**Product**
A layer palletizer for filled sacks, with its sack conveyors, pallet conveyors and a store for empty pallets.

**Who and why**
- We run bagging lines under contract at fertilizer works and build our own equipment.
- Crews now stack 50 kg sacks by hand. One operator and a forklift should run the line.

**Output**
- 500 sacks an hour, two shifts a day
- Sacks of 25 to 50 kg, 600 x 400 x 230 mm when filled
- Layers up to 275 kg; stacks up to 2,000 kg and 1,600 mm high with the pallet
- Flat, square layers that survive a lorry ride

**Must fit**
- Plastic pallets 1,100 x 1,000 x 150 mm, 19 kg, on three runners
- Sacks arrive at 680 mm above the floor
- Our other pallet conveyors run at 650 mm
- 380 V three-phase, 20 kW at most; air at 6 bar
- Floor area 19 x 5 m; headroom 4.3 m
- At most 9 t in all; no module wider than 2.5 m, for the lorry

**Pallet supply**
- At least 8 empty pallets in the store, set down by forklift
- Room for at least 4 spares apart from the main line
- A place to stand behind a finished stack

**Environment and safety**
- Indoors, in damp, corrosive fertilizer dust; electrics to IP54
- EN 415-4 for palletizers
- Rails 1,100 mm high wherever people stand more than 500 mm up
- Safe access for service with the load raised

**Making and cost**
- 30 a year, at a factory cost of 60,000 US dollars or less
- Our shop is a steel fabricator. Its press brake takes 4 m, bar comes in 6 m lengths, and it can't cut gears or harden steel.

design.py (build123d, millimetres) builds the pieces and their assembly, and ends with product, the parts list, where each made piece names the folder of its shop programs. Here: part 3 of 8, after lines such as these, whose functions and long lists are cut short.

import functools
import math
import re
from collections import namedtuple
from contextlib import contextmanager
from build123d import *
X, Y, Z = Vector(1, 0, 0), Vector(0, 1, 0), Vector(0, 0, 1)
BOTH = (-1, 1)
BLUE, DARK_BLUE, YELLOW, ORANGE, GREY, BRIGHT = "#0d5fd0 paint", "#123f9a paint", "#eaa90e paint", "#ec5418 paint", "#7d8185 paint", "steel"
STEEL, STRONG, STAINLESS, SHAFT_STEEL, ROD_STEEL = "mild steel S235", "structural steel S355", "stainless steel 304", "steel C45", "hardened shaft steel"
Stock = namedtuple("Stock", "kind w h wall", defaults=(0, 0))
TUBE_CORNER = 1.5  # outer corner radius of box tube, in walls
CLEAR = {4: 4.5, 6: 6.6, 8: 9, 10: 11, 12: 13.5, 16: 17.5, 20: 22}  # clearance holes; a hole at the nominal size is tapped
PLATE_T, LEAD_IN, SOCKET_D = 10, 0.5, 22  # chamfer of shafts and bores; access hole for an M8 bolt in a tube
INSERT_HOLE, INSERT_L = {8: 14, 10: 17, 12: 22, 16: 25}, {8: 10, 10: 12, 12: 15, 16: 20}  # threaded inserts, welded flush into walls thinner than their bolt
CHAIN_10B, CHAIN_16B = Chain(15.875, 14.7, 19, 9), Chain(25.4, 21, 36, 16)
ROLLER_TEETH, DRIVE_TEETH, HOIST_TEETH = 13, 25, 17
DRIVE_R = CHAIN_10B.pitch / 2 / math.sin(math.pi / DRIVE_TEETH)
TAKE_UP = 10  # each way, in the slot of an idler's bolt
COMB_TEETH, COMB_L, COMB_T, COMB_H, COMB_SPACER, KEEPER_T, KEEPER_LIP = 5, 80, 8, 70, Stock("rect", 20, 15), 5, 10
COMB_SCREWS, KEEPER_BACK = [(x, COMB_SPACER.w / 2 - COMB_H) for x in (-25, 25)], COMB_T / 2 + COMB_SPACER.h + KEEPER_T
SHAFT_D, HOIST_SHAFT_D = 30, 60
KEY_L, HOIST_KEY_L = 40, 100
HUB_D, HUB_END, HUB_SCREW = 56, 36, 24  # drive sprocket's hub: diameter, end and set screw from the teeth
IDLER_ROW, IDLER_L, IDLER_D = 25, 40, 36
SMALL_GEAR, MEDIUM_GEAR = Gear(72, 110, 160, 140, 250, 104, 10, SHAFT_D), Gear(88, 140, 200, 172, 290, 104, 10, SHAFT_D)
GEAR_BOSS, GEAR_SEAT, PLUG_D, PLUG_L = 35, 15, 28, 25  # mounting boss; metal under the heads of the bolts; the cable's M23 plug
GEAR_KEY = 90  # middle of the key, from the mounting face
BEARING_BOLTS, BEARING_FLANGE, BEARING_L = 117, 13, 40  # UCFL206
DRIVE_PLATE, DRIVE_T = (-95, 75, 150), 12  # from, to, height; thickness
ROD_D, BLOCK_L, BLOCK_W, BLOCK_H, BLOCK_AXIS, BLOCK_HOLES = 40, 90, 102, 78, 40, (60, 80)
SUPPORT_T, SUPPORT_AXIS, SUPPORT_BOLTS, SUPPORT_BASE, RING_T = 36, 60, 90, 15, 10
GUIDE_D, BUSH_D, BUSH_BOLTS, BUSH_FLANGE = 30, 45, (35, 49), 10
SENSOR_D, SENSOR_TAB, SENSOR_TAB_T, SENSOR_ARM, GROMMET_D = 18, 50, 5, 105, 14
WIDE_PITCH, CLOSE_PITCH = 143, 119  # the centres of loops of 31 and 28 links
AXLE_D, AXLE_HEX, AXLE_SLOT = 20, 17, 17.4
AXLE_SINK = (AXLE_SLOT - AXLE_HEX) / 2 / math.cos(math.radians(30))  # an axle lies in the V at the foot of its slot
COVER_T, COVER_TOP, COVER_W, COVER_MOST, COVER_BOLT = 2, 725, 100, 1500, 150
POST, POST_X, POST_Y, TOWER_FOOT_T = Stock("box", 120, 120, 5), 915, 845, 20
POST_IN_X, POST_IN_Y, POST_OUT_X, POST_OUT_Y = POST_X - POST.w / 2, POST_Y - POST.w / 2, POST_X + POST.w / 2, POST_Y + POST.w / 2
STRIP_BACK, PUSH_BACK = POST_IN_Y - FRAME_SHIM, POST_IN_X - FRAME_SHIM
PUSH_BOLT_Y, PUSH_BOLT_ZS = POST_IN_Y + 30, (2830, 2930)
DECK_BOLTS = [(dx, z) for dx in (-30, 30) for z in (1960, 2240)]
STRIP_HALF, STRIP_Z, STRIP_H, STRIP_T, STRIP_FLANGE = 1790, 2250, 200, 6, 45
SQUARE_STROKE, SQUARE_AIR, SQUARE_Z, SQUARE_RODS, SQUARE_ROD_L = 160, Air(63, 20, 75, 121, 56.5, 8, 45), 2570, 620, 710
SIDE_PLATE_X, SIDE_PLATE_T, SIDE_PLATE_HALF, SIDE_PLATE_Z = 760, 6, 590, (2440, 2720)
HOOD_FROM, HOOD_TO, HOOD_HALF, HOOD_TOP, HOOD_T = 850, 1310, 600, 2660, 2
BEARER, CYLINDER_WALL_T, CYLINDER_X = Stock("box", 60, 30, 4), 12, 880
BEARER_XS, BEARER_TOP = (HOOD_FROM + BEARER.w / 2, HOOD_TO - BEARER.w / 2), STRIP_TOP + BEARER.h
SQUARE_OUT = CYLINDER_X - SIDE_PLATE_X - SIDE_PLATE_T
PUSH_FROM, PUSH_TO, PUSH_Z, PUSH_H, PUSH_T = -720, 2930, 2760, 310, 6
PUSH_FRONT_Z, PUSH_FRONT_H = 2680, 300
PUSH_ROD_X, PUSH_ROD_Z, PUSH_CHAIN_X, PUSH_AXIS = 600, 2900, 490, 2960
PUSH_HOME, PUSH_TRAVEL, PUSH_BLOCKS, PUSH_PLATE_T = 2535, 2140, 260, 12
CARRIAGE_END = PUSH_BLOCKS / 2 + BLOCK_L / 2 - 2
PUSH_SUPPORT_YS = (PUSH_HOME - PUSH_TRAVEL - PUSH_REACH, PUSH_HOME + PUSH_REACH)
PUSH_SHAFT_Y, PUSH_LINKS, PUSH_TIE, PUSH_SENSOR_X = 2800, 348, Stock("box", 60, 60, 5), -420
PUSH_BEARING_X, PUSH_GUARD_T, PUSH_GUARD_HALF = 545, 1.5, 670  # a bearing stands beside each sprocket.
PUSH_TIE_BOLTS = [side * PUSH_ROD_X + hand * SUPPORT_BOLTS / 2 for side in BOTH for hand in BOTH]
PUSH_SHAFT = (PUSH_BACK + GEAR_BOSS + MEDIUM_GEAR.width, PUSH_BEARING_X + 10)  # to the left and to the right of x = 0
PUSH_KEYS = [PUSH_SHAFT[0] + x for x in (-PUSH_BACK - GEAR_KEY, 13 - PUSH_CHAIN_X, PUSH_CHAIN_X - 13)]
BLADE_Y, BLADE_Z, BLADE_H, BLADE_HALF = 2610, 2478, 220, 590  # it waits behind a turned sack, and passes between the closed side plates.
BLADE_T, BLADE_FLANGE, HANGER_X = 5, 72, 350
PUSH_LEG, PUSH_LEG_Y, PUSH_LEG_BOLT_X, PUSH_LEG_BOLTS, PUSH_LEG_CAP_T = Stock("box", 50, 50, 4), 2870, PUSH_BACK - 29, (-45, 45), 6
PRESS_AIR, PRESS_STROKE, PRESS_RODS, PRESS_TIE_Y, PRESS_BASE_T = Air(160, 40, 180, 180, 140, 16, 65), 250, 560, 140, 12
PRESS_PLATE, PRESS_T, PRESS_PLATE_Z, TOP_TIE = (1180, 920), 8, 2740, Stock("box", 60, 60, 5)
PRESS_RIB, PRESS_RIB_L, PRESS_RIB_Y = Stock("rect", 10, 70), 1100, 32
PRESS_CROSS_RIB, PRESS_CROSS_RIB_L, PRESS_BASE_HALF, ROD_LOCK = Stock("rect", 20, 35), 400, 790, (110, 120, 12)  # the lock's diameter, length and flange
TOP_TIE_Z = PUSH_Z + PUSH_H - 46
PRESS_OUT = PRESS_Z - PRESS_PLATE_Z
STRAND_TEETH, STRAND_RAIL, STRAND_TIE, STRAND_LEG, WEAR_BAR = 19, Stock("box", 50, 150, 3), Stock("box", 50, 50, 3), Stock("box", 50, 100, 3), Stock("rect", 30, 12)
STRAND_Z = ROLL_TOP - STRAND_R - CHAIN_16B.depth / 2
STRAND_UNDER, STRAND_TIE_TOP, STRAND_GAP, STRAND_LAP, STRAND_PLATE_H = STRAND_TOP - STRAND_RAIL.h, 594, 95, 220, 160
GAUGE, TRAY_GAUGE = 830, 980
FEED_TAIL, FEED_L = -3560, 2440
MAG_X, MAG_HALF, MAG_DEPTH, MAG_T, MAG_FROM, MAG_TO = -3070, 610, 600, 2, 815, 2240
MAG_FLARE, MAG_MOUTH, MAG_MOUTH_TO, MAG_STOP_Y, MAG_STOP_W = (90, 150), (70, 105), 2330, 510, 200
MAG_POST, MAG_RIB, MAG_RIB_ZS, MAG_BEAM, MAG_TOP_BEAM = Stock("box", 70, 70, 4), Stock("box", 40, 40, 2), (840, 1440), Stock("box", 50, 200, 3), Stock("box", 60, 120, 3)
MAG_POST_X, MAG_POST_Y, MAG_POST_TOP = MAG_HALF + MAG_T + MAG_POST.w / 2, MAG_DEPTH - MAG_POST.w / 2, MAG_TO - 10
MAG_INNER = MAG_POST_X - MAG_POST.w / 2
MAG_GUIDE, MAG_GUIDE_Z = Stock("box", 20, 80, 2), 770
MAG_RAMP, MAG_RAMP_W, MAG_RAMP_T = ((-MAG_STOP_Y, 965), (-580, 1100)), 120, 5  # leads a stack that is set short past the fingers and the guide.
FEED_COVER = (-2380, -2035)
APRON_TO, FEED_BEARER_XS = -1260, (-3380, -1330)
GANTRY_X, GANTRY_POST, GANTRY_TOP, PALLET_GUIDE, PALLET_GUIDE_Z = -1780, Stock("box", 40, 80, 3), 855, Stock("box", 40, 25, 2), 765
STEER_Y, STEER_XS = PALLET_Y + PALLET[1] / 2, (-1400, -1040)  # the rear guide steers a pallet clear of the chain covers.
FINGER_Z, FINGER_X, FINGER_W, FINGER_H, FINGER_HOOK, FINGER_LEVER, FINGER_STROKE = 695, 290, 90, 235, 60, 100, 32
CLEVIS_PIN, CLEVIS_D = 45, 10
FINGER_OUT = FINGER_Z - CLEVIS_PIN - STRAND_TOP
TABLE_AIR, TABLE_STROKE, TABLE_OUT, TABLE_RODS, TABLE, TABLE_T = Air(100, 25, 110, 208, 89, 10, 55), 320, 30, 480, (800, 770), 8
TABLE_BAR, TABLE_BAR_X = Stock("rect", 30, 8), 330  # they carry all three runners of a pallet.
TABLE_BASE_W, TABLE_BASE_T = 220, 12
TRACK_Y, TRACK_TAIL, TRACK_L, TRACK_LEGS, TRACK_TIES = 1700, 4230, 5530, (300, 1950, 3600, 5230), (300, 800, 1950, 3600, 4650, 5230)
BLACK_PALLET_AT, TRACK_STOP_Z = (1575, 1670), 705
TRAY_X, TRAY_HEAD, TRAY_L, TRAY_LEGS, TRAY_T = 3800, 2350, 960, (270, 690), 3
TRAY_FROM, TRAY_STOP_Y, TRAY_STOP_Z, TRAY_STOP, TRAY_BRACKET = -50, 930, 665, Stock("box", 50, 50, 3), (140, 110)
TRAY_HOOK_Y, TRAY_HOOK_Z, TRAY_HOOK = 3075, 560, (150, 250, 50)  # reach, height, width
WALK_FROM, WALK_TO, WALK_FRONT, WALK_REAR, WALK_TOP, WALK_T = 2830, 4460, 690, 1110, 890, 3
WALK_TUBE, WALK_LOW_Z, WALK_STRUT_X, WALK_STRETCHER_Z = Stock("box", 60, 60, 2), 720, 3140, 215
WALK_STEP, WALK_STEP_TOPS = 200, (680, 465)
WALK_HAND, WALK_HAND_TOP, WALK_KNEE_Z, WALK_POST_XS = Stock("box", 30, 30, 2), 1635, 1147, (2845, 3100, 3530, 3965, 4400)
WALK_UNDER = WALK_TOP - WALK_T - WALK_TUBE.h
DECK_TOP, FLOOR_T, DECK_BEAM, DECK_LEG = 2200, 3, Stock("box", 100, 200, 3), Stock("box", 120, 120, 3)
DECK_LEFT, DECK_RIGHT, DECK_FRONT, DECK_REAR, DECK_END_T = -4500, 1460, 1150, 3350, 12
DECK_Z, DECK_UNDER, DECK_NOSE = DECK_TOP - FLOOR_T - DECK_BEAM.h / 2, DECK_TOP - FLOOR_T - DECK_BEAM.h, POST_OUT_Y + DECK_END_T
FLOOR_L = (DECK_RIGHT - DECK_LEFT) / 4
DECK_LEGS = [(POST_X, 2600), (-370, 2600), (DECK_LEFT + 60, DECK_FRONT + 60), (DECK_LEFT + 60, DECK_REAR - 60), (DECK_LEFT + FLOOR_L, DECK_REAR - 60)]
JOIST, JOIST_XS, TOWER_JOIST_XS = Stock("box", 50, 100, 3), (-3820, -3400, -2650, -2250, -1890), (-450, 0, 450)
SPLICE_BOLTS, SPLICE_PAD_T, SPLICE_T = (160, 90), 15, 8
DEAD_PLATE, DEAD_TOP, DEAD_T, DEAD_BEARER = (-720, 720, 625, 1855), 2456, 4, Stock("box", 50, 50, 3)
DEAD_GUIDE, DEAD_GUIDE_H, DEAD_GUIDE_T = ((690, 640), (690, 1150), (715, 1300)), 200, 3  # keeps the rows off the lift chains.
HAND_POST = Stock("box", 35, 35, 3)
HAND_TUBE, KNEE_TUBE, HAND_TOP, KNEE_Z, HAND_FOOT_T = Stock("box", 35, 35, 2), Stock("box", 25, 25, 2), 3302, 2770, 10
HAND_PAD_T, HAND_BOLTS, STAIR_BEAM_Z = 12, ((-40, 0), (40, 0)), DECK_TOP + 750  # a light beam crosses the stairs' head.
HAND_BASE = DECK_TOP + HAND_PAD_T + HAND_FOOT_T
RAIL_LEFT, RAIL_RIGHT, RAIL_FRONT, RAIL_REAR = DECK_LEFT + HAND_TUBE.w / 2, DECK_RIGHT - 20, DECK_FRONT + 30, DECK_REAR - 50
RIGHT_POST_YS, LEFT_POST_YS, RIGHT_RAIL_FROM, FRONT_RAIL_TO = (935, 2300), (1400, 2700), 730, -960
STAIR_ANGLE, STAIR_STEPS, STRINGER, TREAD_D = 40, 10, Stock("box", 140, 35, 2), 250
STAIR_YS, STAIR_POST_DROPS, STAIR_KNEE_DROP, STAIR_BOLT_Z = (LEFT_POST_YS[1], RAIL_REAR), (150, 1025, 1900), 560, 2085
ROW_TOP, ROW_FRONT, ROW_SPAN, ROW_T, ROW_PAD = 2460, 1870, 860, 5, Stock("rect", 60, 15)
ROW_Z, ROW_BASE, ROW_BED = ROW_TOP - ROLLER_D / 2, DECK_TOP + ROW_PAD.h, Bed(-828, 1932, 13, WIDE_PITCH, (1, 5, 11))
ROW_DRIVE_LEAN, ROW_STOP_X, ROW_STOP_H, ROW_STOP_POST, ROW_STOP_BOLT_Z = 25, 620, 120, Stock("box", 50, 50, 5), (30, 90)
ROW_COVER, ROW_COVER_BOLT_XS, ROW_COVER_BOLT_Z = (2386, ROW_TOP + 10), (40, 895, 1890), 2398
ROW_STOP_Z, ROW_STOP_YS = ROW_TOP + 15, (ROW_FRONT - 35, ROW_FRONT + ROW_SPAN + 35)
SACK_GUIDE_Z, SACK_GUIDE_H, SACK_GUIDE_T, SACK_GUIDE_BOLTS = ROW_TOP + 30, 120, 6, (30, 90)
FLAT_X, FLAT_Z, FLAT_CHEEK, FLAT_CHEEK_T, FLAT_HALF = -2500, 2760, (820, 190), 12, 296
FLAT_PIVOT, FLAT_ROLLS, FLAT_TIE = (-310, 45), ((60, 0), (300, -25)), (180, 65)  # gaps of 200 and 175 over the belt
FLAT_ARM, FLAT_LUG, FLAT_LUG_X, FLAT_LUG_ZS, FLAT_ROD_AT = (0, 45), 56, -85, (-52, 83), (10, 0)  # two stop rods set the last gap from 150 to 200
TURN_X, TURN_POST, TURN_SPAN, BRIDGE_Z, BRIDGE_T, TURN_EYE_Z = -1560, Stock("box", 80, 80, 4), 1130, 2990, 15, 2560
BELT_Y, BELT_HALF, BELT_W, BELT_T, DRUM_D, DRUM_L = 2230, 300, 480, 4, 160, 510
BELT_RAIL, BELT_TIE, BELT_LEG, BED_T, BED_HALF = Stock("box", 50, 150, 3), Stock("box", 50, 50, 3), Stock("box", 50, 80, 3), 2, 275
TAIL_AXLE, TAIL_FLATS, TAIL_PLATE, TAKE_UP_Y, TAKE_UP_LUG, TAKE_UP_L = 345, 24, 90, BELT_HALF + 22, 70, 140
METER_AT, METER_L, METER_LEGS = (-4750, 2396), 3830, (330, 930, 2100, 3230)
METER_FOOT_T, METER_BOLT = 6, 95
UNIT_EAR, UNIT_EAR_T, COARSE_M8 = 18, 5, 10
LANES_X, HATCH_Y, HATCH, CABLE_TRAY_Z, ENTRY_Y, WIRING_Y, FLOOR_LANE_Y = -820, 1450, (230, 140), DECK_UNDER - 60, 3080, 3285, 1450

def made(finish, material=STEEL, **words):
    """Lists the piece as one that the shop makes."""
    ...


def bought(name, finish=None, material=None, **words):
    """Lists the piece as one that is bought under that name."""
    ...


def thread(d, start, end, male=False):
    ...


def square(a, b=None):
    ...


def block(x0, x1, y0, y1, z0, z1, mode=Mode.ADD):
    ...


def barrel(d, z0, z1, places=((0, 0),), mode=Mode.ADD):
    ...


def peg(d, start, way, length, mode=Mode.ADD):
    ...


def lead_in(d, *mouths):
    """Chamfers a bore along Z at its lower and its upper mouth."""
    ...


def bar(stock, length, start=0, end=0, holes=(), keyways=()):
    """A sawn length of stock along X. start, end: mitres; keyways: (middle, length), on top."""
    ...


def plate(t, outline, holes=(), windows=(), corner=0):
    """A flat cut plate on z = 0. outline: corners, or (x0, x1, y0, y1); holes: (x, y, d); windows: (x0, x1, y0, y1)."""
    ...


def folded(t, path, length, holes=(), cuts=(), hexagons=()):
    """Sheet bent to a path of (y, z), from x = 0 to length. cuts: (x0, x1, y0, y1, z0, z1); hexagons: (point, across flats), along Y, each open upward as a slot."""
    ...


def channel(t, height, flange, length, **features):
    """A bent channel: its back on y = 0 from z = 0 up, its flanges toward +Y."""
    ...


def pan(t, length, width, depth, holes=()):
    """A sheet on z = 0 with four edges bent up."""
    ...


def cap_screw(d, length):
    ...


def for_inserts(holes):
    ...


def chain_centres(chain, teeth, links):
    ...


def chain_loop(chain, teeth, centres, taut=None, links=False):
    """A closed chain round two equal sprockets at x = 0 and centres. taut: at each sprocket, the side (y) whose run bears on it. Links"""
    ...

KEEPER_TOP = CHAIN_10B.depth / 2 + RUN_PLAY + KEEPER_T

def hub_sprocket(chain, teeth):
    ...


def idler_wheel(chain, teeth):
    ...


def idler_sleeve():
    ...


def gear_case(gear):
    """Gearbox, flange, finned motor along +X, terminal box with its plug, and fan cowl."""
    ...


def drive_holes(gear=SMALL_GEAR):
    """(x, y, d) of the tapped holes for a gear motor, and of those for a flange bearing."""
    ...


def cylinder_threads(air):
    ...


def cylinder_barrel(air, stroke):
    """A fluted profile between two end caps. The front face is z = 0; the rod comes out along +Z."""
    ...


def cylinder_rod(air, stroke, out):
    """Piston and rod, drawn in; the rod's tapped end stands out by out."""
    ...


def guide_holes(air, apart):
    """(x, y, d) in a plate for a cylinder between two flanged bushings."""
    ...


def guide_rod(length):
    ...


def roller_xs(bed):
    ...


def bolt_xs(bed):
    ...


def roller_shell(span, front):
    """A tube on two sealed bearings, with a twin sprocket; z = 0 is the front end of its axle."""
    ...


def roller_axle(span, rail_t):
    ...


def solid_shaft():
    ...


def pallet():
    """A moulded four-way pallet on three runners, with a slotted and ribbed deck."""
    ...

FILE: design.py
@made(BLUE)
def make_cylinder_wall():
    return plate(CYLINDER_WALL_T, (-HOOD_HALF + 15, HOOD_HALF - 15, BEARER_TOP - SQUARE_Z, 70), guide_holes(SQUARE_AIR, SQUARE_RODS))


@made(BLUE)
def make_squaring_hood():
    high, foot = HOOD_TOP - BEARER_TOP, HOOD_HALF + 42
    path = [(-foot, 0), (HOOD_T - HOOD_HALF, 0), (HOOD_T - HOOD_HALF, high - HOOD_T), (HOOD_HALF - HOOD_T, high - HOOD_T), (HOOD_HALF - HOOD_T, 0), (foot, 0)]
    return folded(HOOD_T, path, HOOD_TO - HOOD_FROM, [((x - HOOD_FROM, side * (HOOD_HALF + 24), 0), Z, CLEAR[8]) for x in BEARER_XS for side in BOTH])


@made(BLUE)
def make_hood_back():
    return plate(HOOD_T, (-HOOD_HALF, HOOD_HALF, BEARER_TOP - SQUARE_Z, HOOD_TOP - SQUARE_Z), [(side * SQUARE_RODS / 2, 0, GUIDE_D + 6) for side in BOTH], corner=6)


@made("#a9aca8 paint")
def make_side_plate():
    low, high = (z - SQUARE_Z for z in SIDE_PLATE_Z)
    holes = [((SIDE_PLATE_HALF + x, 0, 0), Y, CLEAR[10]) for x in (-SQUARE_RODS / 2, 0, SQUARE_RODS / 2)]
    return folded(SIDE_PLATE_T, [(80, high), (0, high), (0, low)], 2 * SIDE_PLATE_HALF, holes)


@made("chrome", ROD_STEEL)
def make_squaring_rod():
    return guide_rod(SQUARE_ROD_L)


SQUARE_CYLINDER = "pneumatic cylinder ISO 15552, bore 63, stroke 160, 6 bar, with reed switches, long rod tapped M10"


@bought(SQUARE_CYLINDER, "aluminium", "aluminium 6063-T6", threads=cylinder_threads(SQUARE_AIR))
def make_squaring_cylinder():
    return cylinder_barrel(SQUARE_AIR, SQUARE_STROKE)


@bought(SQUARE_CYLINDER, "chrome", SHAFT_STEEL, threads=[thread(10, (0, 0, SQUARE_OUT), (0, 0, SQUARE_OUT - 25))])
def make_squaring_piston():
    return cylinder_rod(SQUARE_AIR, SQUARE_STROKE, SQUARE_OUT)


@bought("ISO4762 M8x25")
def make_cylinder_screw_m8():
    return cap_screw(8, 25)


# Pusher

PUSH_IDLER_Y = PUSH_SHAFT_Y - chain_centres(CHAIN_10B, DRIVE_TEETH, PUSH_LINKS)


def pusher_beam(side, drive_pattern=()):
    """The left (side -1) or right beam; its own x runs to the rear on the right one, to the front on the left."""
    along = lambda y: y - PUSH_FROM if side > 0 else PUSH_TO - y
    holes = [((along(PUSH_SHAFT_Y) + a, 0, PUSH_AXIS - PUSH_Z + b), Y, d) for a, b, d in drive_pattern]
    holes += [((along(PUSH_BOLT_Y), 0, z - PUSH_Z), Y, CLEAR[12]) for z in PUSH_BOLT_ZS]
    holes += [((along(PUSH_LEG_Y + dy), PUSH_BACK - PUSH_LEG_BOLT_X, 0), Z, INSERT_HOLE[8]) for dy in PUSH_LEG_BOLTS]
    return channel(PUSH_T, PUSH_H, STRIP_FLANGE, PUSH_TO - PUSH_FROM, holes=holes)


@made(BLUE)
def make_left_pusher_beam():
    return pusher_beam(-1, [(0, 0, SHAFT_D + 12), *for_inserts(drive_holes()[0])])


@made(BLUE)
def make_right_pusher_beam():
    return pusher_beam(1)


@made(BLUE)
def make_pusher_front():
    cuts = [(x, x + 12, 4, STRIP_FLANGE, PUSH_FRONT_H - 20, PUSH_FRONT_H) for x in (0, 2 * PUSH_BACK - 12)]
    cuts += [(x, x + 12, 0, 4, PUSH_FRONT_H - 12, PUSH_FRONT_H) for x in (0, 2 * PUSH_BACK - 12)]
    return channel(4, PUSH_FRONT_H, STRIP_FLANGE, 2 * PUSH_BACK, cuts=cuts)


@made(BLUE)
def make_pusher_ear():
    return plate(PLATE_T, (-PUSH_BOLT_Y - 25, PUSH_FROM - 4, PUSH_BOLT_ZS[0] - 30, PUSH_BOLT_ZS[1] + 30), [(-PUSH_BOLT_Y, z, CLEAR[12]) for z in PUSH_BOLT_ZS])


@made(BLUE)
def make_pusher_front_rib():
    return bar(Stock("box", 30, 50, 2), 180)


@made(BLUE)
def make_pusher_rod_tie():
    half = PUSH_BACK - PUSH_T
    return bar(PUSH_TIE, 2 * half, holes=[((half + x, 0, PUSH_TIE.h / 2), Z, INSERT_HOLE[12]) for x in PUSH_TIE_BOLTS])


@made(BLUE, STRONG)
def make_pusher_top_tie():
    return bar(TOP_TIE, 2 * (PUSH_BACK - PUSH_T))


ROD_TIE_BACK, ROD_TIE_UNDER = PUSH_SUPPORT_YS[1] + PUSH_TIE.w / 2, PUSH_ROD_Z - SUPPORT_AXIS - PUSH_TIE.h


@made(BLUE)
def make_pusher_bearing_plate():
    """Stands between the rod tie and the rear tie."""
    outline = (ROD_TIE_BACK - PUSH_SHAFT_Y, PUSH_TO - TOP_TIE.w - PUSH_SHAFT_Y, ROD_TIE_UNDER + 5 - PUSH_AXIS, TOP_TIE_Z + 25 - PUSH_AXIS)
    return plate(DRIVE_T, outline, [(0, 0, SHAFT_D + 8), *drive_holes()[1]])


@made(BLUE)
def make_pusher_chain_guard():
    """Shuts the shaft and its sprockets off from the walkway."""
    half, top = PUSH_GUARD_HALF, TOP_TIE_Z + TOP_TIE.h / 2
    path = [(PUSH_SHAFT_Y - 120, top), (PUSH_TO + 2, top), (PUSH_TO + 2, ROD_TIE_UNDER), (ROD_TIE_BACK + 4, ROD_TIE_UNDER)]
    cable = (half + PUSH_SENSOR_X - 8, half + PUSH_SENSOR_X + 8, ROD_TIE_BACK, ROD_TIE_BACK + 55, ROD_TIE_UNDER - PUSH_GUARD_T, ROD_TIE_UNDER)
    return folded(PUSH_GUARD_T, path, 2 * half, [((half + x, PUSH_TO - TOP_TIE.w / 2, top), Z, CLEAR[12]) for x in PUSH_TIE_BOLTS], [cable])


@made(BLUE)
def make_pusher_idler_bracket():
    tie, low, bolt = PUSH_SUPPORT_YS[0] - PUSH_IDLER_Y, PUSH_ROD_Z - SUPPORT_AXIS - PUSH_AXIS, CLEAR[16] / 2
    outline = [(tie - 22, 30), (tie - 22, low), (tie + 22, low), (tie + 22, low + 35), (45, -40), (45, 30)]
    return plate(PLATE_T, outline, windows=[(-bolt - TAKE_UP, bolt + TAKE_UP, -bolt, bolt)])


@made("chrome", ROD_STEEL)
def make_pusher_rod():
    return bar(Stock("round", ROD_D), PUSH_SUPPORT_YS[1] - PUSH_SUPPORT_YS[0] + SUPPORT_T)


@made(BRIGHT, SHAFT_STEEL)
def make_pusher_shaft():
    return bar(Stock("round", SHAFT_D), sum(PUSH_SHAFT), keyways=[(middle, KEY_L) for middle in PUSH_KEYS])


PUSH_SCREWS = [(x + b, y + a) for x, y in square(2 * PUSH_ROD_X, PUSH_BLOCKS) for a, b in square(*BLOCK_HOLES)]


@made(BLUE)
def make_pusher_carriage():
    return plate(PUSH_PLATE_T, (-PUSH_ROD_X - 58, PUSH_ROD_X + 58, -CARRIAGE_END, CARRIAGE_END), [(x, y, CLEAR[10]) for x, y in PUSH_SCREWS], [(-300, 300, -110, 110)], corner=8)


@made(BLUE)
def make_sensor_flag():
    return plate(SENSOR_TAB_T, (-20, 20, 0, 25))


@made(BLUE)
def make_blade_hanger():
    drop, y = PUSH_ROD_Z - BLOCK_AXIS - PUSH_PLATE_T - BLADE_Z - BLADE_H, BLADE_Y - PUSH_HOME
    return plate(PLATE_T, [(-90, 0), (-90, -15), (y - 20, -60), (y + 13, -drop), (y + 70, -drop), (y + 70, 0)])


@made("#a9aca8 paint")
def make_pusher_blade():
    return channel(BLADE_T, BLADE_H, BLADE_FLANGE, 2 * BLADE_HALF)


@made("#a9aca8 paint")
def make_blade_rib():
    deep, high = BLADE_FLANGE - BLADE_T - 2, BLADE_H - 2 * BLADE_T
    return plate(PLATE_T, [(8, 0), (deep, 0), (deep, high), (8, high), (0, high - 8), (0, 8)])


@made(BLUE)
def make_pusher_lug():
    """Stands on the carriage; the keeper of the chain's lower run lies in its corner."""
    seat = PUSH_AXIS - DRIVE_R - KEEPER_TOP - PUSH_ROD_Z + BLOCK_AXIS
    return plate(PLATE_T, [(-KEEPER_LIP, 0), (KEEPER_BACK + 26, 0), (KEEPER_BACK + 10, 75), (KEEPER_BACK, 75), (KEEPER_BACK, seat), (-KEEPER_LIP, seat)])


@bought(f"roller chain 10B, loop of {PUSH_LINKS} links", "blackened steel", SHAFT_STEEL)
def make_pusher_chain():
    return chain_loop(CHAIN_10B, DRIVE_TEETH, PUSH_SHAFT_Y - PUSH_IDLER_Y, taut=(-1, -1))


# Top press

@made(BLUE)
def make_press_base():
    """Runs nearly to the ends of both ties, so that its welds end where they hardly bend."""
    windows = [(side * (PRESS_RODS / 2 + 60), side * (PRESS_BASE_HALF - 30), 30 - PRESS_TIE_Y, PRESS_TIE_Y - 30) for side in BOTH]
    return plate(PRESS_BASE_T, (-PRESS_BASE_HALF, PRESS_BASE_HALF, -PRESS_TIE_Y - 15, PRESS_TIE_Y + 15), guide_holes(PRESS_AIR, PRESS_RODS), windows, corner=10)


@made("#33363a paint")
def make_press_plate():
    wide, long = PRESS_PLATE
    return plate(PRESS_T, (-wide / 2, wide / 2, -long / 2, long / 2), [(x, 0, CLEAR[10]) for x in (-PRESS_RODS / 2, 0, PRESS_RODS / 2)], corner=40)


@made("#33363a paint")
def make_press_rib():
    return bar(PRESS_RIB, PRESS_RIB_L)


@made("#33363a paint")
def make_press_cross_rib():
    return bar(PRESS_CROSS_RIB, PRESS_CROSS_RIB_L)


@made("#33363a paint")
def make_press_rod_eye():
    """Lies across the ribs round a guide rod, and takes the plate's tilt off the rod's screw."""
    return plate(PLATE_T, (-35, 35, -PRESS_RIB_Y - 10, PRESS_RIB_Y + 10), [(0, 0, GUIDE_D + 0.4)], corner=5)


@bought("rod lock for an ISO 15552 cylinder of bore 160, closed by springs, opened by air at 6 bar, holds 12 kN", "aluminium", "aluminium 6063-T6")
def make_press_rod_lock():
    d, long, flange = ROD_LOCK
    with BuildPart() as lock:
        with BuildSketch():
            RectangleRounded(PRESS_AIR.side, PRESS_AIR.side, 6)
        extrude(amount=flange)
        barrel(d, 0, long)
        barrel(PRESS_AIR.rod + 0.5, 0, long, mode=Mode.SUBTRACT)
        lead_in(PRESS_AIR.rod + 0.5, 0)
        barrel(CLEAR[PRESS_AIR.bolt], 0, flange, square(PRESS_AIR.square), Mode.SUBTRACT)
    return lock.part


@made("chrome", ROD_STEEL)
def make_press_rod():
    return guide_rod(PRESS_OUT + PRESS_STROKE + 100)


PRESS_CYLINDER = "pneumatic cylinder ISO 15552, bore 160, stroke 250, 6 bar, with reed switches, long rod tapped M10"


@bought(PRESS_CYLINDER, "aluminium", "aluminium 6063-T6", threads=cylinder_threads(PRESS_AIR))
def make_press_cylinder():
    return cylinder_barrel(PRESS_AIR, PRESS_STROKE)


@bought(PRESS_CYLINDER, "chrome", SHAFT_STEEL, threads=[thread(10, (0, 0, PRESS_OUT), (0, 0, PRESS_OUT - 25))])
def make_press_piston():
    return cylinder_rod(PRESS_AIR, PRESS_STROKE, PRESS_OUT)


# Chain conveyors

@bought("sprocket 16B, 19 hardened teeth, bored 30 H7 with keyway", "blackened steel", SHAFT_STEEL, threads=[thread(8, (-HUB_D / 2, 0, HUB_SCREW), (-SHAFT_D / 2, 0, HUB_SCREW))])
def make_strand_sprocket():
    return hub_sprocket(CHAIN_16B, STRAND_TEETH)


STRAND_IDLER = "idler sprocket 16B, 19 teeth, on a sealed ball bearing"


@bought(STRAND_IDLER, "blackened steel", SHAFT_STEEL)
def make_strand_idler():
    return idler_wheel(CHAIN_16B, STRAND_TEETH)


@bought(STRAND_IDLER, BRIGHT, SHAFT_STEEL, threads=[thread(16, (0, 0, 0), (0, 0, IDLER_L))])
def make_strand_idler_sleeve():
    return idler_sleeve()


def strand_chain(centres):
    return chain_loop(CHAIN_16B, STRAND_TEETH, centres)


@made(BLUE)
def make_strand_head_plate():
    slot = SHAFT_D + 8
    return plate(DRIVE_T, (-STRAND_LAP, 75, -STRAND_PLATE_H / 2, STRAND_PLATE_H / 2), [(0, 0, slot), *sum(drive_holes(), [])], [(0, 75, -slot / 2, slot / 2)], corner=10)


@made(BLUE)
def make_strand_tail_plate():
    """The idler's bolt slides in the slot to take up the chain."""
    return plate(PLATE_T, (-75, STRAND_LAP, -STRAND_PLATE_H / 2, STRAND_PLATE_H / 2), windows=[(-40, 15, -CLEAR[16] / 2, CLEAR[16] / 2)], corner=10)


def strand_shaft_sizes(gauge):
    """From the middle to the motor's end and to the bearing's end; the keys, from the motor's end."""
    face = gauge / 2 + IDLER_ROW + DRIVE_T
    motor_end = face + GEAR_BOSS + SMALL_GEAR.width
    return motor_end, face + BEARING_L + 5, [motor_end + y for y in (-face - GEAR_KEY, 10 - gauge / 2, gauge / 2 - 10)]


def strand_shaft(gauge):
    motor_end, bearing_end, keys = strand_shaft_sizes(gauge)
    return bar(Stock("round", SHAFT_D), motor_end + bearing_end, keyways=[(middle, KEY_L) for middle in keys])


@made(BRIGHT, SHAFT_STEEL)
def make_strand_shaft():
    return strand_shaft(GAUGE)


@made(BLUE)
def make_strand_tie():
    return bar(STRAND_TIE, GAUGE - STRAND_RAIL.w)


@made(BLUE)
def make_feed_rail():
    return bar(STRAND_RAIL, FEED_L - 2 * STRAND_GAP)


@made(BRIGHT)
def make_feed_wear_bar():
    return bar(WEAR_BAR, FEED_L - 2 * STRAND_GAP)


@bought("conveyor chain 16B with straight plates, loop of 211 links", "blackened steel", SHAFT_STEEL)
def make_feed_chain():
    return strand_chain(FEED_L)

# Pallet magazine

@made(BLUE)
def make_magazine_post():
    """Takes the bearing of a finger shaft."""
    holes = [((FINGER_Z + dz - PLATE_T, 0, MAG_POST.h / 2), Z, d) for _, dz, d in for_inserts(drive_holes()[1])]
    return bar(MAG_POST, MAG_POST_TOP - MAG_T - PLATE_T, holes=holes)


@made(BLUE)
def make_magazine_post_cap():
    return plate(MAG_T, (-MAG_POST.w / 2, MAG_POST.w / 2, -MAG_POST.w / 2, MAG_POST.w / 2), corner=TUBE_CORNER * MAG_POST.wall)


def flared_sheet(length):
    return folded(MAG_T, [(MAG_FLARE[0], MAG_TO + MAG_FLARE[1]), (0, MAG_TO), (0, MAG_FROM)], length)


@made(BLUE)
def make_magazine_wall():
    return flared_sheet(2 * MAG_DEPTH)


@made(BLUE)
def make_magazine_back_stop():
    return flared_sheet(MAG_STOP_W)


@made(BLUE)
def make_magazine_mouth():
    """Leads the stack in from the forklift."""
    return folded(MAG_T, [(MAG_POST.w - 5, 0), (0, 0), MAG_MOUTH][::-1], MAG_MOUTH_TO - PLATE_T)


@made(BLUE)
def make_magazine_ramp():
    return folded(MAG_RAMP_T, [(-MAG_STOP_Y, MAG_GUIDE_Z + MAG_GUIDE.h / 2), *MAG_RAMP], MAG_RAMP_W)


@made("#4f9ad6 paint")
def make_feed_cover():
    half = (GAUGE - STRAND_RAIL.w) / 2
    return plate(COVER_T, (*FEED_COVER, -half, half))


@made(BLUE)
def make_magazine_rib():
    return bar(MAG_RIB, 2 * MAG_POST_Y - MAG_POST.w)


@made(BLUE)
def make_magazine_top_beam():
    return bar(MAG_TOP_BEAM, 2 * MAG_POST_Y - MAG_POST.w)


@made(BLUE)
def make_magazine_low_beam():
    return bar(MAG_BEAM, 2 * MAG_POST_Y - MAG_POST.w)


@made(BLUE)
def make_magazine_sill():
    return bar(STRAND_RAIL, 2 * MAG_INNER)


@made(BLUE)
def make_magazine_guide():
    return bar(MAG_GUIDE, 2 * MAG_POST_X)


@made(BLUE)
def make_feed_apron():
    return bar(MAG_BEAM, APRON_TO - MAG_X - MAG_POST_X - MAG_POST.w / 2)


@made(BLUE)
def make_feed_bearer():
    return bar(STRAND_LEG, 2 * (MAG_DEPTH - STRAND_LEG.w))


@made(BLUE)
def make_sill_bearer():
    return bar(STRAND_LEG, 2 * MAG_DEPTH)


@made(BLUE)
def make_gantry_post():
    return bar(GANTRY_POST, GANTRY_TOP - STRAND_Z)


@made(BLUE)
def make_gantry_bar():
    return bar(MAG_RIB, 2 * MAG_DEPTH)


@made("#d5d3ca paint")
def make_pallet_guide():
    return bar(PALLET_GUIDE, FEED_TAIL + FEED_L - GANTRY_X + GANTRY_POST.h / 2)


@made("#d5d3ca paint")
def make_steering_guide():
    start, end = GANTRY_X - GANTRY_POST.h / 2, STEER_XS[1]
    return plate(PLATE_T, [(start, MAG_DEPTH), (start, MAG_DEPTH - PALLET_GUIDE.w), (STEER_XS[0], STEER_Y), (end, STEER_Y), (end, MAG_DEPTH)], corner=5)


@made(BLUE)
def make_steering_guide_leg():
    return bar(MAG_RIB, PALLET_GUIDE_Z - STRAND_UNDER - MAG_BEAM.h)


@made(BRIGHT, STRONG)
def make_finger_shaft():
    return bar(Stock("round", SHAFT_D), 2 * MAG_INNER - 8)


@made("#d5d3ca paint")
def make_finger():
    """Swung in, its hook lies level under a pallet's deck."""
    back = -SHAFT_D / 2
    return folded(PLATE_T, [(back, -30), (back, FINGER_H), (back + FINGER_HOOK, FINGER_H + FINGER_HOOK * FINGER_STROKE / FINGER_LEVER)], FINGER_W)


@made("black paint")
def make_finger_lever():
    reach, slot = FINGER_LEVER + 18, CLEVIS_D / 2 + 0.15
    outline = [(26, -26), (26, 26), (-26, 26), (-55, 20), (-reach, 20), (-reach, -20), (-55, -20), (-26, -26)]
    return plate(PLATE_T, outline, [(0, 0, SHAFT_D + 0.4)], [(-reach, 12 - FINGER_LEVER, -slot, slot)])


@made(BLUE)
def make_finger_cylinder_shelf():
    return plate(PLATE_T, (-45, 45, -45, FINGER_LEVER + 5), [(0, 0, SQUARE_AIR.spigot + 1), *[(x, y, CLEAR[8]) for x, y in square(SQUARE_AIR.square)]], corner=5)


FINGER_CYLINDER = "pneumatic cylinder ISO 15552, bore 63, stroke 32, 6 bar, with reed switches, rod tapped M10"


@bought(FINGER_CYLINDER, "#26282b paint", "aluminium 6063-T6", threads=cylinder_threads(SQUARE_AIR))
def make_finger_cylinder():
    return cylinder_barrel(SQUARE_AIR, FINGER_STROKE)


@bought(FINGER_CYLINDER, "chrome", SHAFT_STEEL, threads=[thread(10, (0, 0, FINGER_OUT), (0, 0, FINGER_OUT - 25))])
def make_finger_piston():
    return cylinder_rod(SQUARE_AIR, FINGER_STROKE, FINGER_OUT)


@bought("rod clevis M10", "zinc steel", threads=[thread(10, (0, 0, 0), (0, 0, -20), male=True)])
def make_rod_clevis():
    with BuildPart() as clevis:
        block(-12, 12, -12, 12, 0, CLEVIS_PIN + 13)
        block(-PLATE_T / 2 - 0.5, PLATE_T / 2 + 0.5, -12, 12, CLEVIS_PIN - 30, CLEVIS_PIN + 13, Mode.SUBTRACT)
        peg(CLEVIS_D + 0.04, (-12, 0, CLEVIS_PIN), X, 24, Mode.SUBTRACT)
        barrel(10, -20, 0)
    return clevis.part


@bought("clevis pin 10 with spring clip, DIN 71752", "zinc steel")
def make_clevis_pin():
    with BuildPart() as pin:
        peg(CLEVIS_D, (-13, 0, CLEVIS_PIN), X, 27)
        chamfer(pin.edges().sort_by(Axis.X)[-1], 1)
        block(-13, -12, -6, 6, 3, CLEVIS_PIN + 6)
        block(-13, 8, -13, 13, 3, 13)
        block(-12, 8, -12, 12, 3, 13, Mode.SUBTRACT)
    return pin.part


@made(BLUE)
def make_lift_table_base():
    half = (GAUGE - STRAND_RAIL.w) / 2 - 10
    return plate(TABLE_BASE_T, (-half, half, -TABLE_BASE_W / 2, TABLE_BASE_W / 2), guide_holes(TABLE_AIR, TABLE_RODS), corner=8)


@made("#4f9ad6 paint")
def make_lift_table():
    long, wide = TABLE
    holes = [((wide / 2 + x, 0, 0), Z, CLEAR[10]) for x in (-TABLE_RODS / 2, 0, TABLE_RODS / 2)]
    return folded(TABLE_T, [(long / 2, -60), (long / 2, 0), (-long / 2, 0), (-long / 2, -60)], wide, holes)


@made("#4f9ad6 paint")
def make_lift_table_bar():
    return bar(TABLE_BAR, TABLE[1])


@made("chrome", ROD_STEEL)
def make_lift_table_rod():
    return guide_rod(TABLE_STROKE + 160)


# At the top the table lifts the stack off the fingers, or takes it from forks that pass over them. A third reed switch stops it 80 up, where the fingers find the second pallet's openings
TABLE_CYLINDER = "pneumatic cylinder ISO 15552, bore 100, stroke 320, 6 bar, with rod lock and three reed switches, rod tapped M10"


@bought(TABLE_CYLINDER, "aluminium", "aluminium 6063-T6", threads=cylinder_threads(TABLE_AIR))
def make_lift_table_cylinder():
    return cylinder_barrel(TABLE_AIR, TABLE_STROKE)


@bought(TABLE_CYLINDER, "chrome", SHAFT_STEEL, threads=[thread(10, (0, 0, TABLE_OUT), (0, 0, TABLE_OUT - 25))])
def make_lift_table_piston():
    return cylinder_rod(TABLE_AIR, TABLE_STROKE, TABLE_OUT)


# Rear track and tray conveyor

@made(DARK_BLUE)
def make_track_rail():
    return bar(STRAND_RAIL, TRACK_L - 2 * STRAND_GAP)


@made(BRIGHT)
def make_track_wear_bar():
    return bar(WEAR_BAR, TRACK_L - 2 * STRAND_GAP)


@bought("conveyor chain 16B with straight plates, loop of 454 links", BRIGHT, SHAFT_STEEL)
def make_track_chain():
    return strand_chain(TRACK_L)


@made(BLUE)
def make_track_stop_lug():
    """A cross tie lies in its corner, and stops a pallet by its runners."""
    half, low = STRAND_TIE.w / 2, STRAND_Z + STRAND_PLATE_H / 2 - TRACK_STOP_Z
    return plate(PLATE_T, [(-half, low), (62, low), (62, -half), (half + 15, half), (half, half), (half, -half), (-half, -half)])


@bought("plastic pallet 1100 x 1000 x 150, black", "#1d2026 plastic", "HDPE", prop=True, grams=19000)
def make_black_pallet():
    return pallet()


@made(BLUE)
def make_tray_rail():
    return bar(STRAND_RAIL, TRAY_L - 2 * STRAND_GAP)


@made(BRIGHT)
def make_tray_wear_bar():
    return bar(WEAR_BAR, TRAY_L - 2 * STRAND_GAP)


@made(BLUE)
def make_tray_tie():
    return bar(STRAND_TIE, TRAY_GAUGE - STRAND_RAIL.w)


@made(BRIGHT, SHAFT_STEEL)
def make_tray_shaft():
    return strand_shaft(TRAY_GAUGE)


@bought("conveyor chain 16B with straight plates, loop of 95 links", "blackened steel", SHAFT_STEEL)
def make_tray_chain():
    return strand_chain(TRAY_L)


@made("#f5cf0a paint")
def make_tray():
    return folded(TRAY_T, [(TRAY_FROM, STRAND_TIE_TOP), (TRAY_STOP_Y, STRAND_TIE_TOP), (TRAY_STOP_Y, TRAY_STOP_Z + TRAY_STOP.h)], TRAY_GAUGE - STRAND_RAIL.w - 10)


@made(YELLOW)
def make_tray_stop():
    return bar(TRAY_STOP, TRAY_GAUGE + 2 * IDLER_ROW)


@made(DARK_BLUE)
def make_tray_guide_bracket():
    """A hook beside the right rail, which limits how far aside a pallet can be set."""
    reach, high, wide = TRAY_HOOK
    return plate(PLATE_T, [(0, 0), (reach - 45, 0), (reach, 45), (reach, high), (reach - wide, high), (reach - wide, wide + 25), (reach - wide - 25, wide), (0, wide)], corner=8)


@made(DARK_BLUE)
def make_tray_sensor_bracket():
    wide, high = TRAY_BRACKET
    return plate(SENSOR_TAB_T, (-wide / 2, wide / 2, -high / 2 - TRAY_STOP.h, high / 2), [(0, 0, SENSOR_D)], corner=5)


# Step-over platform

@made(BLUE)
def make_walkway_beam():
    return bar(WALK_TUBE, WALK_TO - WALK_FROM - 2 * WALK_TUBE.w)


@made(BLUE)
def make_walkway_cross_beam():
    return bar(WALK_TUBE, WALK_REAR - WALK_FRONT - 2 * WALK_TUBE.w)


@made(BLUE)
def make_walkway_leg():
    return bar(WALK_TUBE, WALK_TOP - WALK_T)


@made(BLUE)
def make_walkway_strut():
    return bar(WALK_TUBE, WALK_UNDER - WALK_LOW_Z - WALK_TUBE.h / 2)


@made(GREY)
def make_walkway_plate():
    return plate(WALK_T, (WALK_FROM, WALK_TO, WALK_FRONT, WALK_REAR), corner=3)


@made(GREY)
def make_step_plate():
    return plate(WALK_T, (0, WALK_STEP, WALK_FRONT, WALK_REAR), corner=3)


@made(BLUE)
def make_upper_step_beam():
    return bar(WALK_TUBE, WALK_STEP - WALK_TUBE.w)


@made(BLUE)
def make_lower_step_beam():
    return bar(WALK_TUBE, 2 * WALK_STEP - WALK_TUBE.w)


@made(BLUE)
def make_upper_step_post():
    return bar(WALK_TUBE, WALK_STEP_TOPS[0] - WALK_STEP_TOPS[1])


@made(BLUE)
def make_lower_step_post():
    return bar(WALK_TUBE, WALK_STEP_TOPS[1] - WALK_T)


@made(YELLOW)
def make_walkway_post():
    return bar(WALK_HAND, WALK_HAND_TOP - WALK_HAND.h - WALK_TOP)


@made(YELLOW)
def make_walkway_handrail():
    return bar(WALK_HAND, WALK_POST_XS[-1] - WALK_POST_XS[0] + WALK_HAND.w)


@made(YELLOW)
def make_walkway_end_rail():
    return bar(WALK_HAND, WALK_REAR - WALK_FRONT - WALK_HAND.w)


# Deck

@made(BLUE)
def make_deck_rear_beam():
    return bar(DECK_BEAM, DECK_RIGHT - DECK_LEFT - FLOOR_T)


@made(BLUE)
def make_deck_front_beam():
    return bar(DECK_BEAM, -POST_X - DECK_BEAM.w / 2 - DECK_LEFT)


@made(BLUE)
def make_deck_cross_beam():
    return bar(DECK_BEAM, DECK_REAR - DECK_FRONT - 2 * DECK_BEAM.w)


@made(BLUE)
def make_deck_long_cross_beam():
    return bar(DECK_BEAM, DECK_REAR - DECK_BEAM.w - DECK_NOSE)


@made(BLUE)
def make_deck_middle_beam():
    return bar(DECK_BEAM, 2 * POST_X - DECK_BEAM.w)


@made(BLUE)
def make_deck_stub_beam():
    return bar(DECK_BEAM, DECK_RIGHT - POST_X - 1.5 * DECK_BEAM.w)


@made(BLUE)
def make_deck_joist():
    return bar(JOIST, DECK_REAR - DECK_FRONT - 2 * DECK_BEAM.w)


@made(BLUE)
def make_deck_front_joist():
    return bar(JOIST, DECK_LEGS[0][1] - DECK_FRONT - 1.5 * DECK_BEAM.w)


@made(BLUE)
def make_deck_rear_joist():
    return bar(JOIST, DECK_REAR - DECK_LEGS[0][1] - 1.5 * DECK_BEAM.w)


@made(BLUE)
def make_deck_end_plate():
    return plate(DECK_END_T, (-POST.w / 2, POST.w / 2, DECK_BOLTS[0][1] - 25, DECK_BOLTS[1][1] + 25), [(x, z, CLEAR[12]) for x, z in DECK_BOLTS], corner=8)


@made(BLUE)
def make_deck_beam_cap():
    return plate(FLOOR_T, (-DECK_BEAM.w / 2, DECK_BEAM.w / 2, -DECK_BEAM.h / 2, DECK_BEAM.h / 2), [(0, -80, 5)], corner=4.5)


@made(BLUE)
def make_deck_leg():
    return bar(DECK_LEG, DECK_UNDER - SPLICE_PAD_T - SPLICE_T - DECK_END_T)


@made(BLUE)
def make_deck_foot():
    return plate(DECK_END_T, (-110, 110, -110, 110), [(x, y, CLEAR[16]) for x, y in square(165)], corner=10)


SPLICE_HALF = SPLICE_BOLTS[0] / 2 + 20


@made(BLUE)
def make_splice_pad():
    """Welded to the deck; a leg or the stairs are bolted to it."""
    return plate(SPLICE_PAD_T, (4 - SPLICE_HALF, SPLICE_HALF - 4, -DECK_LEG.w / 2, DECK_LEG.w / 2), [(x, y, 12) for x, y in square(*SPLICE_BOLTS)], corner=8)


@made(BLUE)
def make_splice_plate():
    return plate(SPLICE_T, (-SPLICE_HALF, SPLICE_HALF, -DECK_LEG.w / 2 - 5, DECK_LEG.w / 2 + 5), [(x, y, CLEAR[12]) for x, y in square(*SPLICE_BOLTS)], corner=8)


@made("#66635e paint")
def make_floor_plate():
    return plate(FLOOR_T, (0, FLOOR_L, DECK_FRONT, DECK_REAR))


@made("#66635e paint")
def make_hatch_floor_plate():
    x = LANES_X - 10 - DECK_LEFT - 2 * FLOOR_L
    return plate(FLOOR_T, (0, FLOOR_L, DECK_FRONT, DECK_REAR), windows=[(x, x + HATCH[0], HATCH_Y - HATCH[1] / 2, HATCH_Y + HATCH[1] / 2)])


@bought("rubber edge grommet for an opening of 230 x 140 in 3 mm plate", "black rubber", "rubber EPDM")
def make_hatch_grommet():
    wide, long = HATCH
    with BuildPart() as edge:
        block(-wide / 2, wide / 2, 0, long, -FLOOR_T, 0)
        block(-wide / 2 - 5, wide / 2 + 5, -5, long + 5, 0, 2)
        block(-wide / 2 - 0.5, wide / 2 + 0.5, -0.5, long + 0.5, -FLOOR_T - 2, -FLOOR_T)
        block(2 - wide / 2, wide / 2 - 2, 2, long - 2, -FLOOR_T - 2, 2, Mode.SUBTRACT)
    return edge.part


@made(BLUE)
def make_cable_tray():
    high = DECK_UNDER - CABLE_TRAY_Z
    return folded(COVER_T, [(HATCH[0], high), (HATCH[0], 0), (0, 0), (0, high)], ENTRY_Y - 70 - DECK_FRONT - DECK_BEAM.w / 2)


@made("#66635e paint")
def make_small_floor_plate():
    return plate(FLOOR_T, (POST_OUT_X + 5, DECK_RIGHT, DECK_NOSE, DECK_FRONT))


@made("#8c857c paint")
def make_dead_plate():
    left, right, front, rear = DEAD_PLATE
    notch = ROW_STOP_YS[0] - ROW_STOP_POST.w
    return plate(DEAD_T, [(left, front), (right, front), (right, notch), (ROW_STOP_X - PLATE_T, notch), (ROW_STOP_X - PLATE_T, rear), (left, rear)], corner=10)


@made("#8c857c paint")
def make_dead_plate_guide():
    return folded(DEAD_GUIDE_T, DEAD_GUIDE[::-1], DEAD_GUIDE_H)


@made(BLUE)
def make_dead_plate_bearer():
    return bar(DEAD_BEARER, DEAD_PLATE[3] - POST_IN_Y - 40)


@made(BLUE)
def make_dead_plate_leg():
    return bar(DEAD_BEARER, DEAD_TOP - DEAD_T - DEAD_BEARER.h - HAND_BASE)


@made(BLUE)
def make_pusher_leg():
    holes = [((SACK_GUIDE_Z + z - DECK_TOP, 0, PUSH_LEG.h / 2), Z, INSERT_HOLE[8]) for z in SACK_GUIDE_BOLTS]
    return bar(PUSH_LEG, PUSH_Z - PUSH_LEG_CAP_T - DECK_TOP, holes=holes)


@made(BLUE)
def make_sack_guide():
    """Leads a turned sack past the end of the waiting blade."""
    face = PUSH_LEG.h / 2 - PUSH_LEG_BOLT_X
    path = [(face, PUSH_LEG_Y + PUSH_LEG.w / 2), (face, BLADE_Y + 80), (-BLADE_HALF - 12, BLADE_Y - 5)]
    return folded(SACK_GUIDE_T, path, SACK_GUIDE_H, [((z, face, PUSH_LEG_Y), Y, CLEAR[8]) for z in SACK_GUIDE_BOLTS])


@made(BLUE)
def make_pusher_leg_cap():
    return plate(PUSH_LEG_CAP_T, (-28, 28, -62, 62), [(0, dy, CLEAR[8]) for dy in PUSH_LEG_BOLTS], corner=5)


# Handrails and stairs

@made(YELLOW)
def make_handrail_post():
    return bar(HAND_POST, HAND_TOP - HAND_TUBE.h - HAND_BASE)


HAND_FOOT = (-55, 55, -25, 25)


@made(YELLOW)
def make_handrail_foot():
    return plate(HAND_FOOT_T, HAND_FOOT, [(x, y, CLEAR[10]) for x, y in HAND_BOLTS], corner=3)


@made(YELLOW)
def make_handrail_pad():
    return plate(HAND_PAD_T, HAND_FOOT, [(x, y, 10) for x, y in HAND_BOLTS], corner=3)


RAIL_RUNS = {  # start, direction, length, the side of the posts that the knee rail lies on
    "rear": ((DECK_LEFT, RAIL_REAR), X, RAIL_RIGHT + HAND_TUBE.w / 2 - DECK_LEFT, 1),
    "front": ((DECK_LEFT, RAIL_FRONT), X, FRONT_RAIL_TO - DECK_LEFT, -1),
    "right": ((RAIL_RIGHT, RIGHT_RAIL_FROM), Y, RAIL_REAR - HAND_TUBE.w / 2 - RIGHT_RAIL_FROM, -1),
    "left": ((RAIL_LEFT, RAIL_FRONT + HAND_TUBE.w / 2), Y, LEFT_POST_YS[1] - RAIL_FRONT, -1),
}


@made(YELLOW)
def make_rear_handrail():
    return bar(HAND_TUBE, RAIL_RUNS["rear"][2])


@made(YELLOW)
def make_front_handrail():
    return bar(HAND_TUBE, RAIL_RUNS["front"][2])


@made(YELLOW)
def make_right_handrail():
    return bar(HAND_TUBE, RAIL_RUNS["right"][2])


@made(YELLOW)
def make_left_handrail():
    return bar(HAND_TUBE, RAIL_RUNS["left"][2])


@made(YELLOW)
def make_rear_knee_rail():
    return bar(KNEE_TUBE, RAIL_RUNS["rear"][2])


@made(YELLOW)
def make_front_knee_rail():
    return bar(KNEE_TUBE, RAIL_RUNS["front"][2])


@made(YELLOW)
def make_right_knee_rail():
    return bar(KNEE_TUBE, RAIL_REAR - RIGHT_POST_YS[0] + HAND_TUBE.w)


@made(YELLOW)
def make_left_knee_rail():
    return bar(KNEE_TUBE, RAIL_RUNS["left"][2])


STAIR_SIN, STAIR_COS = math.sin(math.radians(STAIR_ANGLE)), math.cos(math.radians(STAIR_ANGLE))
STRINGER_TOP, STAIR_HAND_TOP = DECK_Z, HAND_TOP - 26  # where their centre lines meet the deck


@made(BLUE)
def make_stair_stringer():
    return bar(STRINGER, STRINGER_TOP / STAIR_SIN, STAIR_ANGLE - 90, STAIR_ANGLE)


@made("#66635e paint")
def make_stair_tread():
    return folded(3, [(TREAD_D, -30), (TREAD_D, 0), (0, 0), (0, -30)], STAIR_YS[1] - STAIR_YS[0] - STRINGER.h)


@made(YELLOW)
def make_stair_handrail():
    return bar(HAND_TUBE, (STAIR_POST_DROPS[-1] + 120) / STAIR_SIN, 0, STAIR_ANGLE)


@made(YELLOW)
def make_stair_post():
    return bar(HAND_POST, STAIR_HAND_TOP - STRINGER_TOP - (HAND_TUBE.w + STRINGER.w) / 2 / STAIR_COS, -STAIR_ANGLE, -STAIR_ANGLE)


# Row table

ROW_ROLLER = "conveyor roller 76 x 3, 860 over its rails, on sealed ball bearings, twin sprocket 10B 13 teeth, hexagon axle"
ROW_MOTOR = "helical-bevel gear motor 0.75 kW 380 V IP55, 11:1, solid shaft 30"
ROW_DRIVE = (ROW_BED.start + roller_xs(ROW_BED)[0] + CLOSE_PITCH * math.sin(math.radians(ROW_DRIVE_LEAN)), ROW_Z - CLOSE_PITCH * math.cos(math.radians(ROW_DRIVE_LEAN)))


@bought(ROW_ROLLER, "zinc steel")
def make_row_roller():
    return roller_shell(ROW_SPAN, 12)


@bought(ROW_ROLLER, BRIGHT)
def make_row_roller_axle():
    return roller_axle(ROW_SPAN, ROW_T)


@bought(ROW_MOTOR, ORANGE, "cast iron", grams=23000)
def make_row_gear_motor():
    return gear_case(SMALL_GEAR)


@bought(ROW_MOTOR, BRIGHT, SHAFT_STEEL)
def make_row_motor_output():
    return solid_shaft()


def row_rail(way, holes=()):
    bolts = [((x if way > 0 else ROW_BED.length - x, 36, 0), Z, CLEAR[8]) for x in bolt_xs(ROW_BED)]
    axles = [((x, 0, ROW_Z + AXLE_SINK - ROW_BASE), AXLE_SLOT) for x in roller_xs(ROW_BED)]
    return folded(ROW_T, [(0, ROW_Z + 24 - ROW_BASE), (0, 0), (52, 0)], ROW_BED.length, [*bolts, *holes], hexagons=axles)


@made(BLUE)
def make_row_front_rail():
    return row_rail(1)


@made(BLUE)
def make_row_rear_rail():
    x, z = ROW_BED.start + ROW_BED.length - ROW_DRIVE[0], ROW_DRIVE[1] - ROW_BASE
    holes = [((x + a, 0, z + b), Y, d) for a, b, d in [(0, 0, SHAFT_D + 12), *for_inserts(drive_holes()[0])]]
    return row_rail(-1, holes + [((ROW_BED.length - x, 0, ROW_COVER_BOLT_Z - ROW_BASE), Y, INSERT_HOLE[8]) for x in ROW_COVER_BOLT_XS])


@made(BLUE)
def make_row_chain_cover():
    low, top = ROW_COVER
    return folded(COVER_T, [(COVER_T, low), (COVER_T, top), (-COVER_W, top)], ROW_BED.length, [((x, 0, ROW_COVER_BOLT_Z), Y, CLEAR[8]) for x in ROW_COVER_BOLT_XS])


@made(BLUE)
def make_row_table_pad():
    return bar(ROW_PAD, ROW_SPAN, holes=[((y, 0, ROW_PAD.h / 2), Z, 8) for y in (36, ROW_SPAN - 36)])


@made("#55585c paint")
def make_row_stop():
    """Spans the rollers; the sacks of a row collect against it."""
    return plate(PLATE_T, (ROW_STOP_YS[0] - 25, ROW_STOP_YS[1] + 25, 0, ROW_STOP_H), [(y, z, CLEAR[10]) for y in ROW_STOP_YS for z in ROW_STOP_BOLT_Z], corner=10)


@made(BLUE)
def make_row_stop_post():
    return bar(ROW_STOP_POST, ROW_STOP_Z + ROW_STOP_H - DECK_TOP, holes=[((ROW_STOP_Z + z - DECK_TOP, 0, -ROW_STOP_POST.h / 2), Z, INSERT_HOLE[10]) for z in ROW_STOP_BOLT_Z])


# Metering belt, flattener and turner

@made(BLUE)
def make_metering_leg():
    return bar(BELT_LEG, METER_AT[1] - BELT_RAIL.h / 2 - DECK_TOP - HAND_PAD_T - METER_FOOT_T)


@made(BLUE)
def make_metering_foot():
    return plate(METER_FOOT_T, (-BELT_LEG.h / 2 - 4, BELT_LEG.h / 2 + 4, -BELT_LEG.w / 2 - 4, METER_BOLT + 18), [(0, METER_BOLT, COARSE_M8)], corner=4)


@made(BLUE)
def make_metering_pad():
    return plate(HAND_PAD_T, (-25, 25, -BELT_LEG.w / 2, METER_BOLT + 18), [(0, METER_BOLT, 8)], corner=4)


@made(BLUE)
def make_metering_sill():
    return bar(BELT_TIE, METER_LEGS[2] - METER_LEGS[0] + BELT_LEG.h)


@made(YELLOW)
def make_belt_guard():
    return pan(2, 270, 150, 45)


@made("#4f9ad6 paint")
def make_counter_hood():
    return folded(3, [(0, 0), (0, 160), (-70, 160)], 150, [((75, 0, 110), Y, SENSOR_D)])


@made(BLUE)
def make_flattener_post():
    """Carries the pivot; its arm lies between the two lugs of a cheek."""
    (x, z), (under, over), low, tip = FLAT_PIVOT, FLAT_ARM, METER_AT[1] - 50 - FLAT_Z, FLAT_LUG_X + FLAT_LUG
    outline = [(x - 55, low), (x + 55, low), (x + 55, under), (tip, under), (tip, over), (x + 55, over), (x + 55, z + 45), (x - 55, z + 45)]
    return plate(PLATE_T, outline, [(x, z, CLEAR[12])], corner=8)


@made(YELLOW)
def make_flattener_cheek():
    long, high = FLAT_CHEEK
    eyes = [(x - SHAFT_D / 2 - 0.25, x + SHAFT_D / 2 + 0.25, z - TAIL_FLATS / 2 - 0.25, z + TAIL_FLATS / 2 + 0.25) for x, z in FLAT_ROLLS]
    holes = [(*FLAT_PIVOT, SHAFT_D + 8), (*FLAT_TIE, CLEAR[12]), *[(FLAT_PIVOT[0] + dx, FLAT_PIVOT[1], d) for _, dx, d in drive_holes()[1]]]
    return plate(FLAT_CHEEK_T, (-long / 2, long / 2, -high / 2, high / 2), holes, eyes, corner=60)


@made(YELLOW)
def make_flattener_lug():
    """Holds a stop rod between two nuts; turned end for end, it is the pad that the rod stands on."""
    return plate(FLAT_CHEEK_T, (-FLAT_LUG / 2, FLAT_LUG / 2, -FLAT_LUG / 2, FLAT_LUG / 2), [(*FLAT_ROD_AT, CLEAR[12])])


def tapped_rod(length):
    return bar(Stock("round", SHAFT_D), length, holes=[((x, 0, 0), X, 12, 30) for x in (0, length)])


@made(BRIGHT, SHAFT_STEEL)
def make_flattener_pivot():
    return tapped_rod(2 * BELT_HALF)


@made(BRIGHT, SHAFT_STEEL)
def make_flattener_tie():
    return tapped_rod(2 * (FLAT_HALF - FLAT_CHEEK_T))


DRUM_MOTOR = "drum motor 160 x 510, 0.25 kW 380 V IP66, 56 rpm, rubber lagged, axle 30 with flats"


@bought(DRUM_MOTOR, "black rubber", grams=12000)
def make_flattener_drum():
    return pulley_shell()


@bought(DRUM_MOTOR, BRIGHT, grams=12000)
def make_flattener_motor():
    with BuildPart() as axle:
        flatted_axle(FLAT_HALF + 2, FLAT_HALF - FLAT_CHEEK_T - 0.5)
        peg(DRUM_D - 40, (0, -100, 0), Y, 200)
    return axle.part


@made(BLUE)
def make_turner_post():
    return bar(TURN_POST, BRIDGE_Z - BRIDGE_T - DECK_TOP)
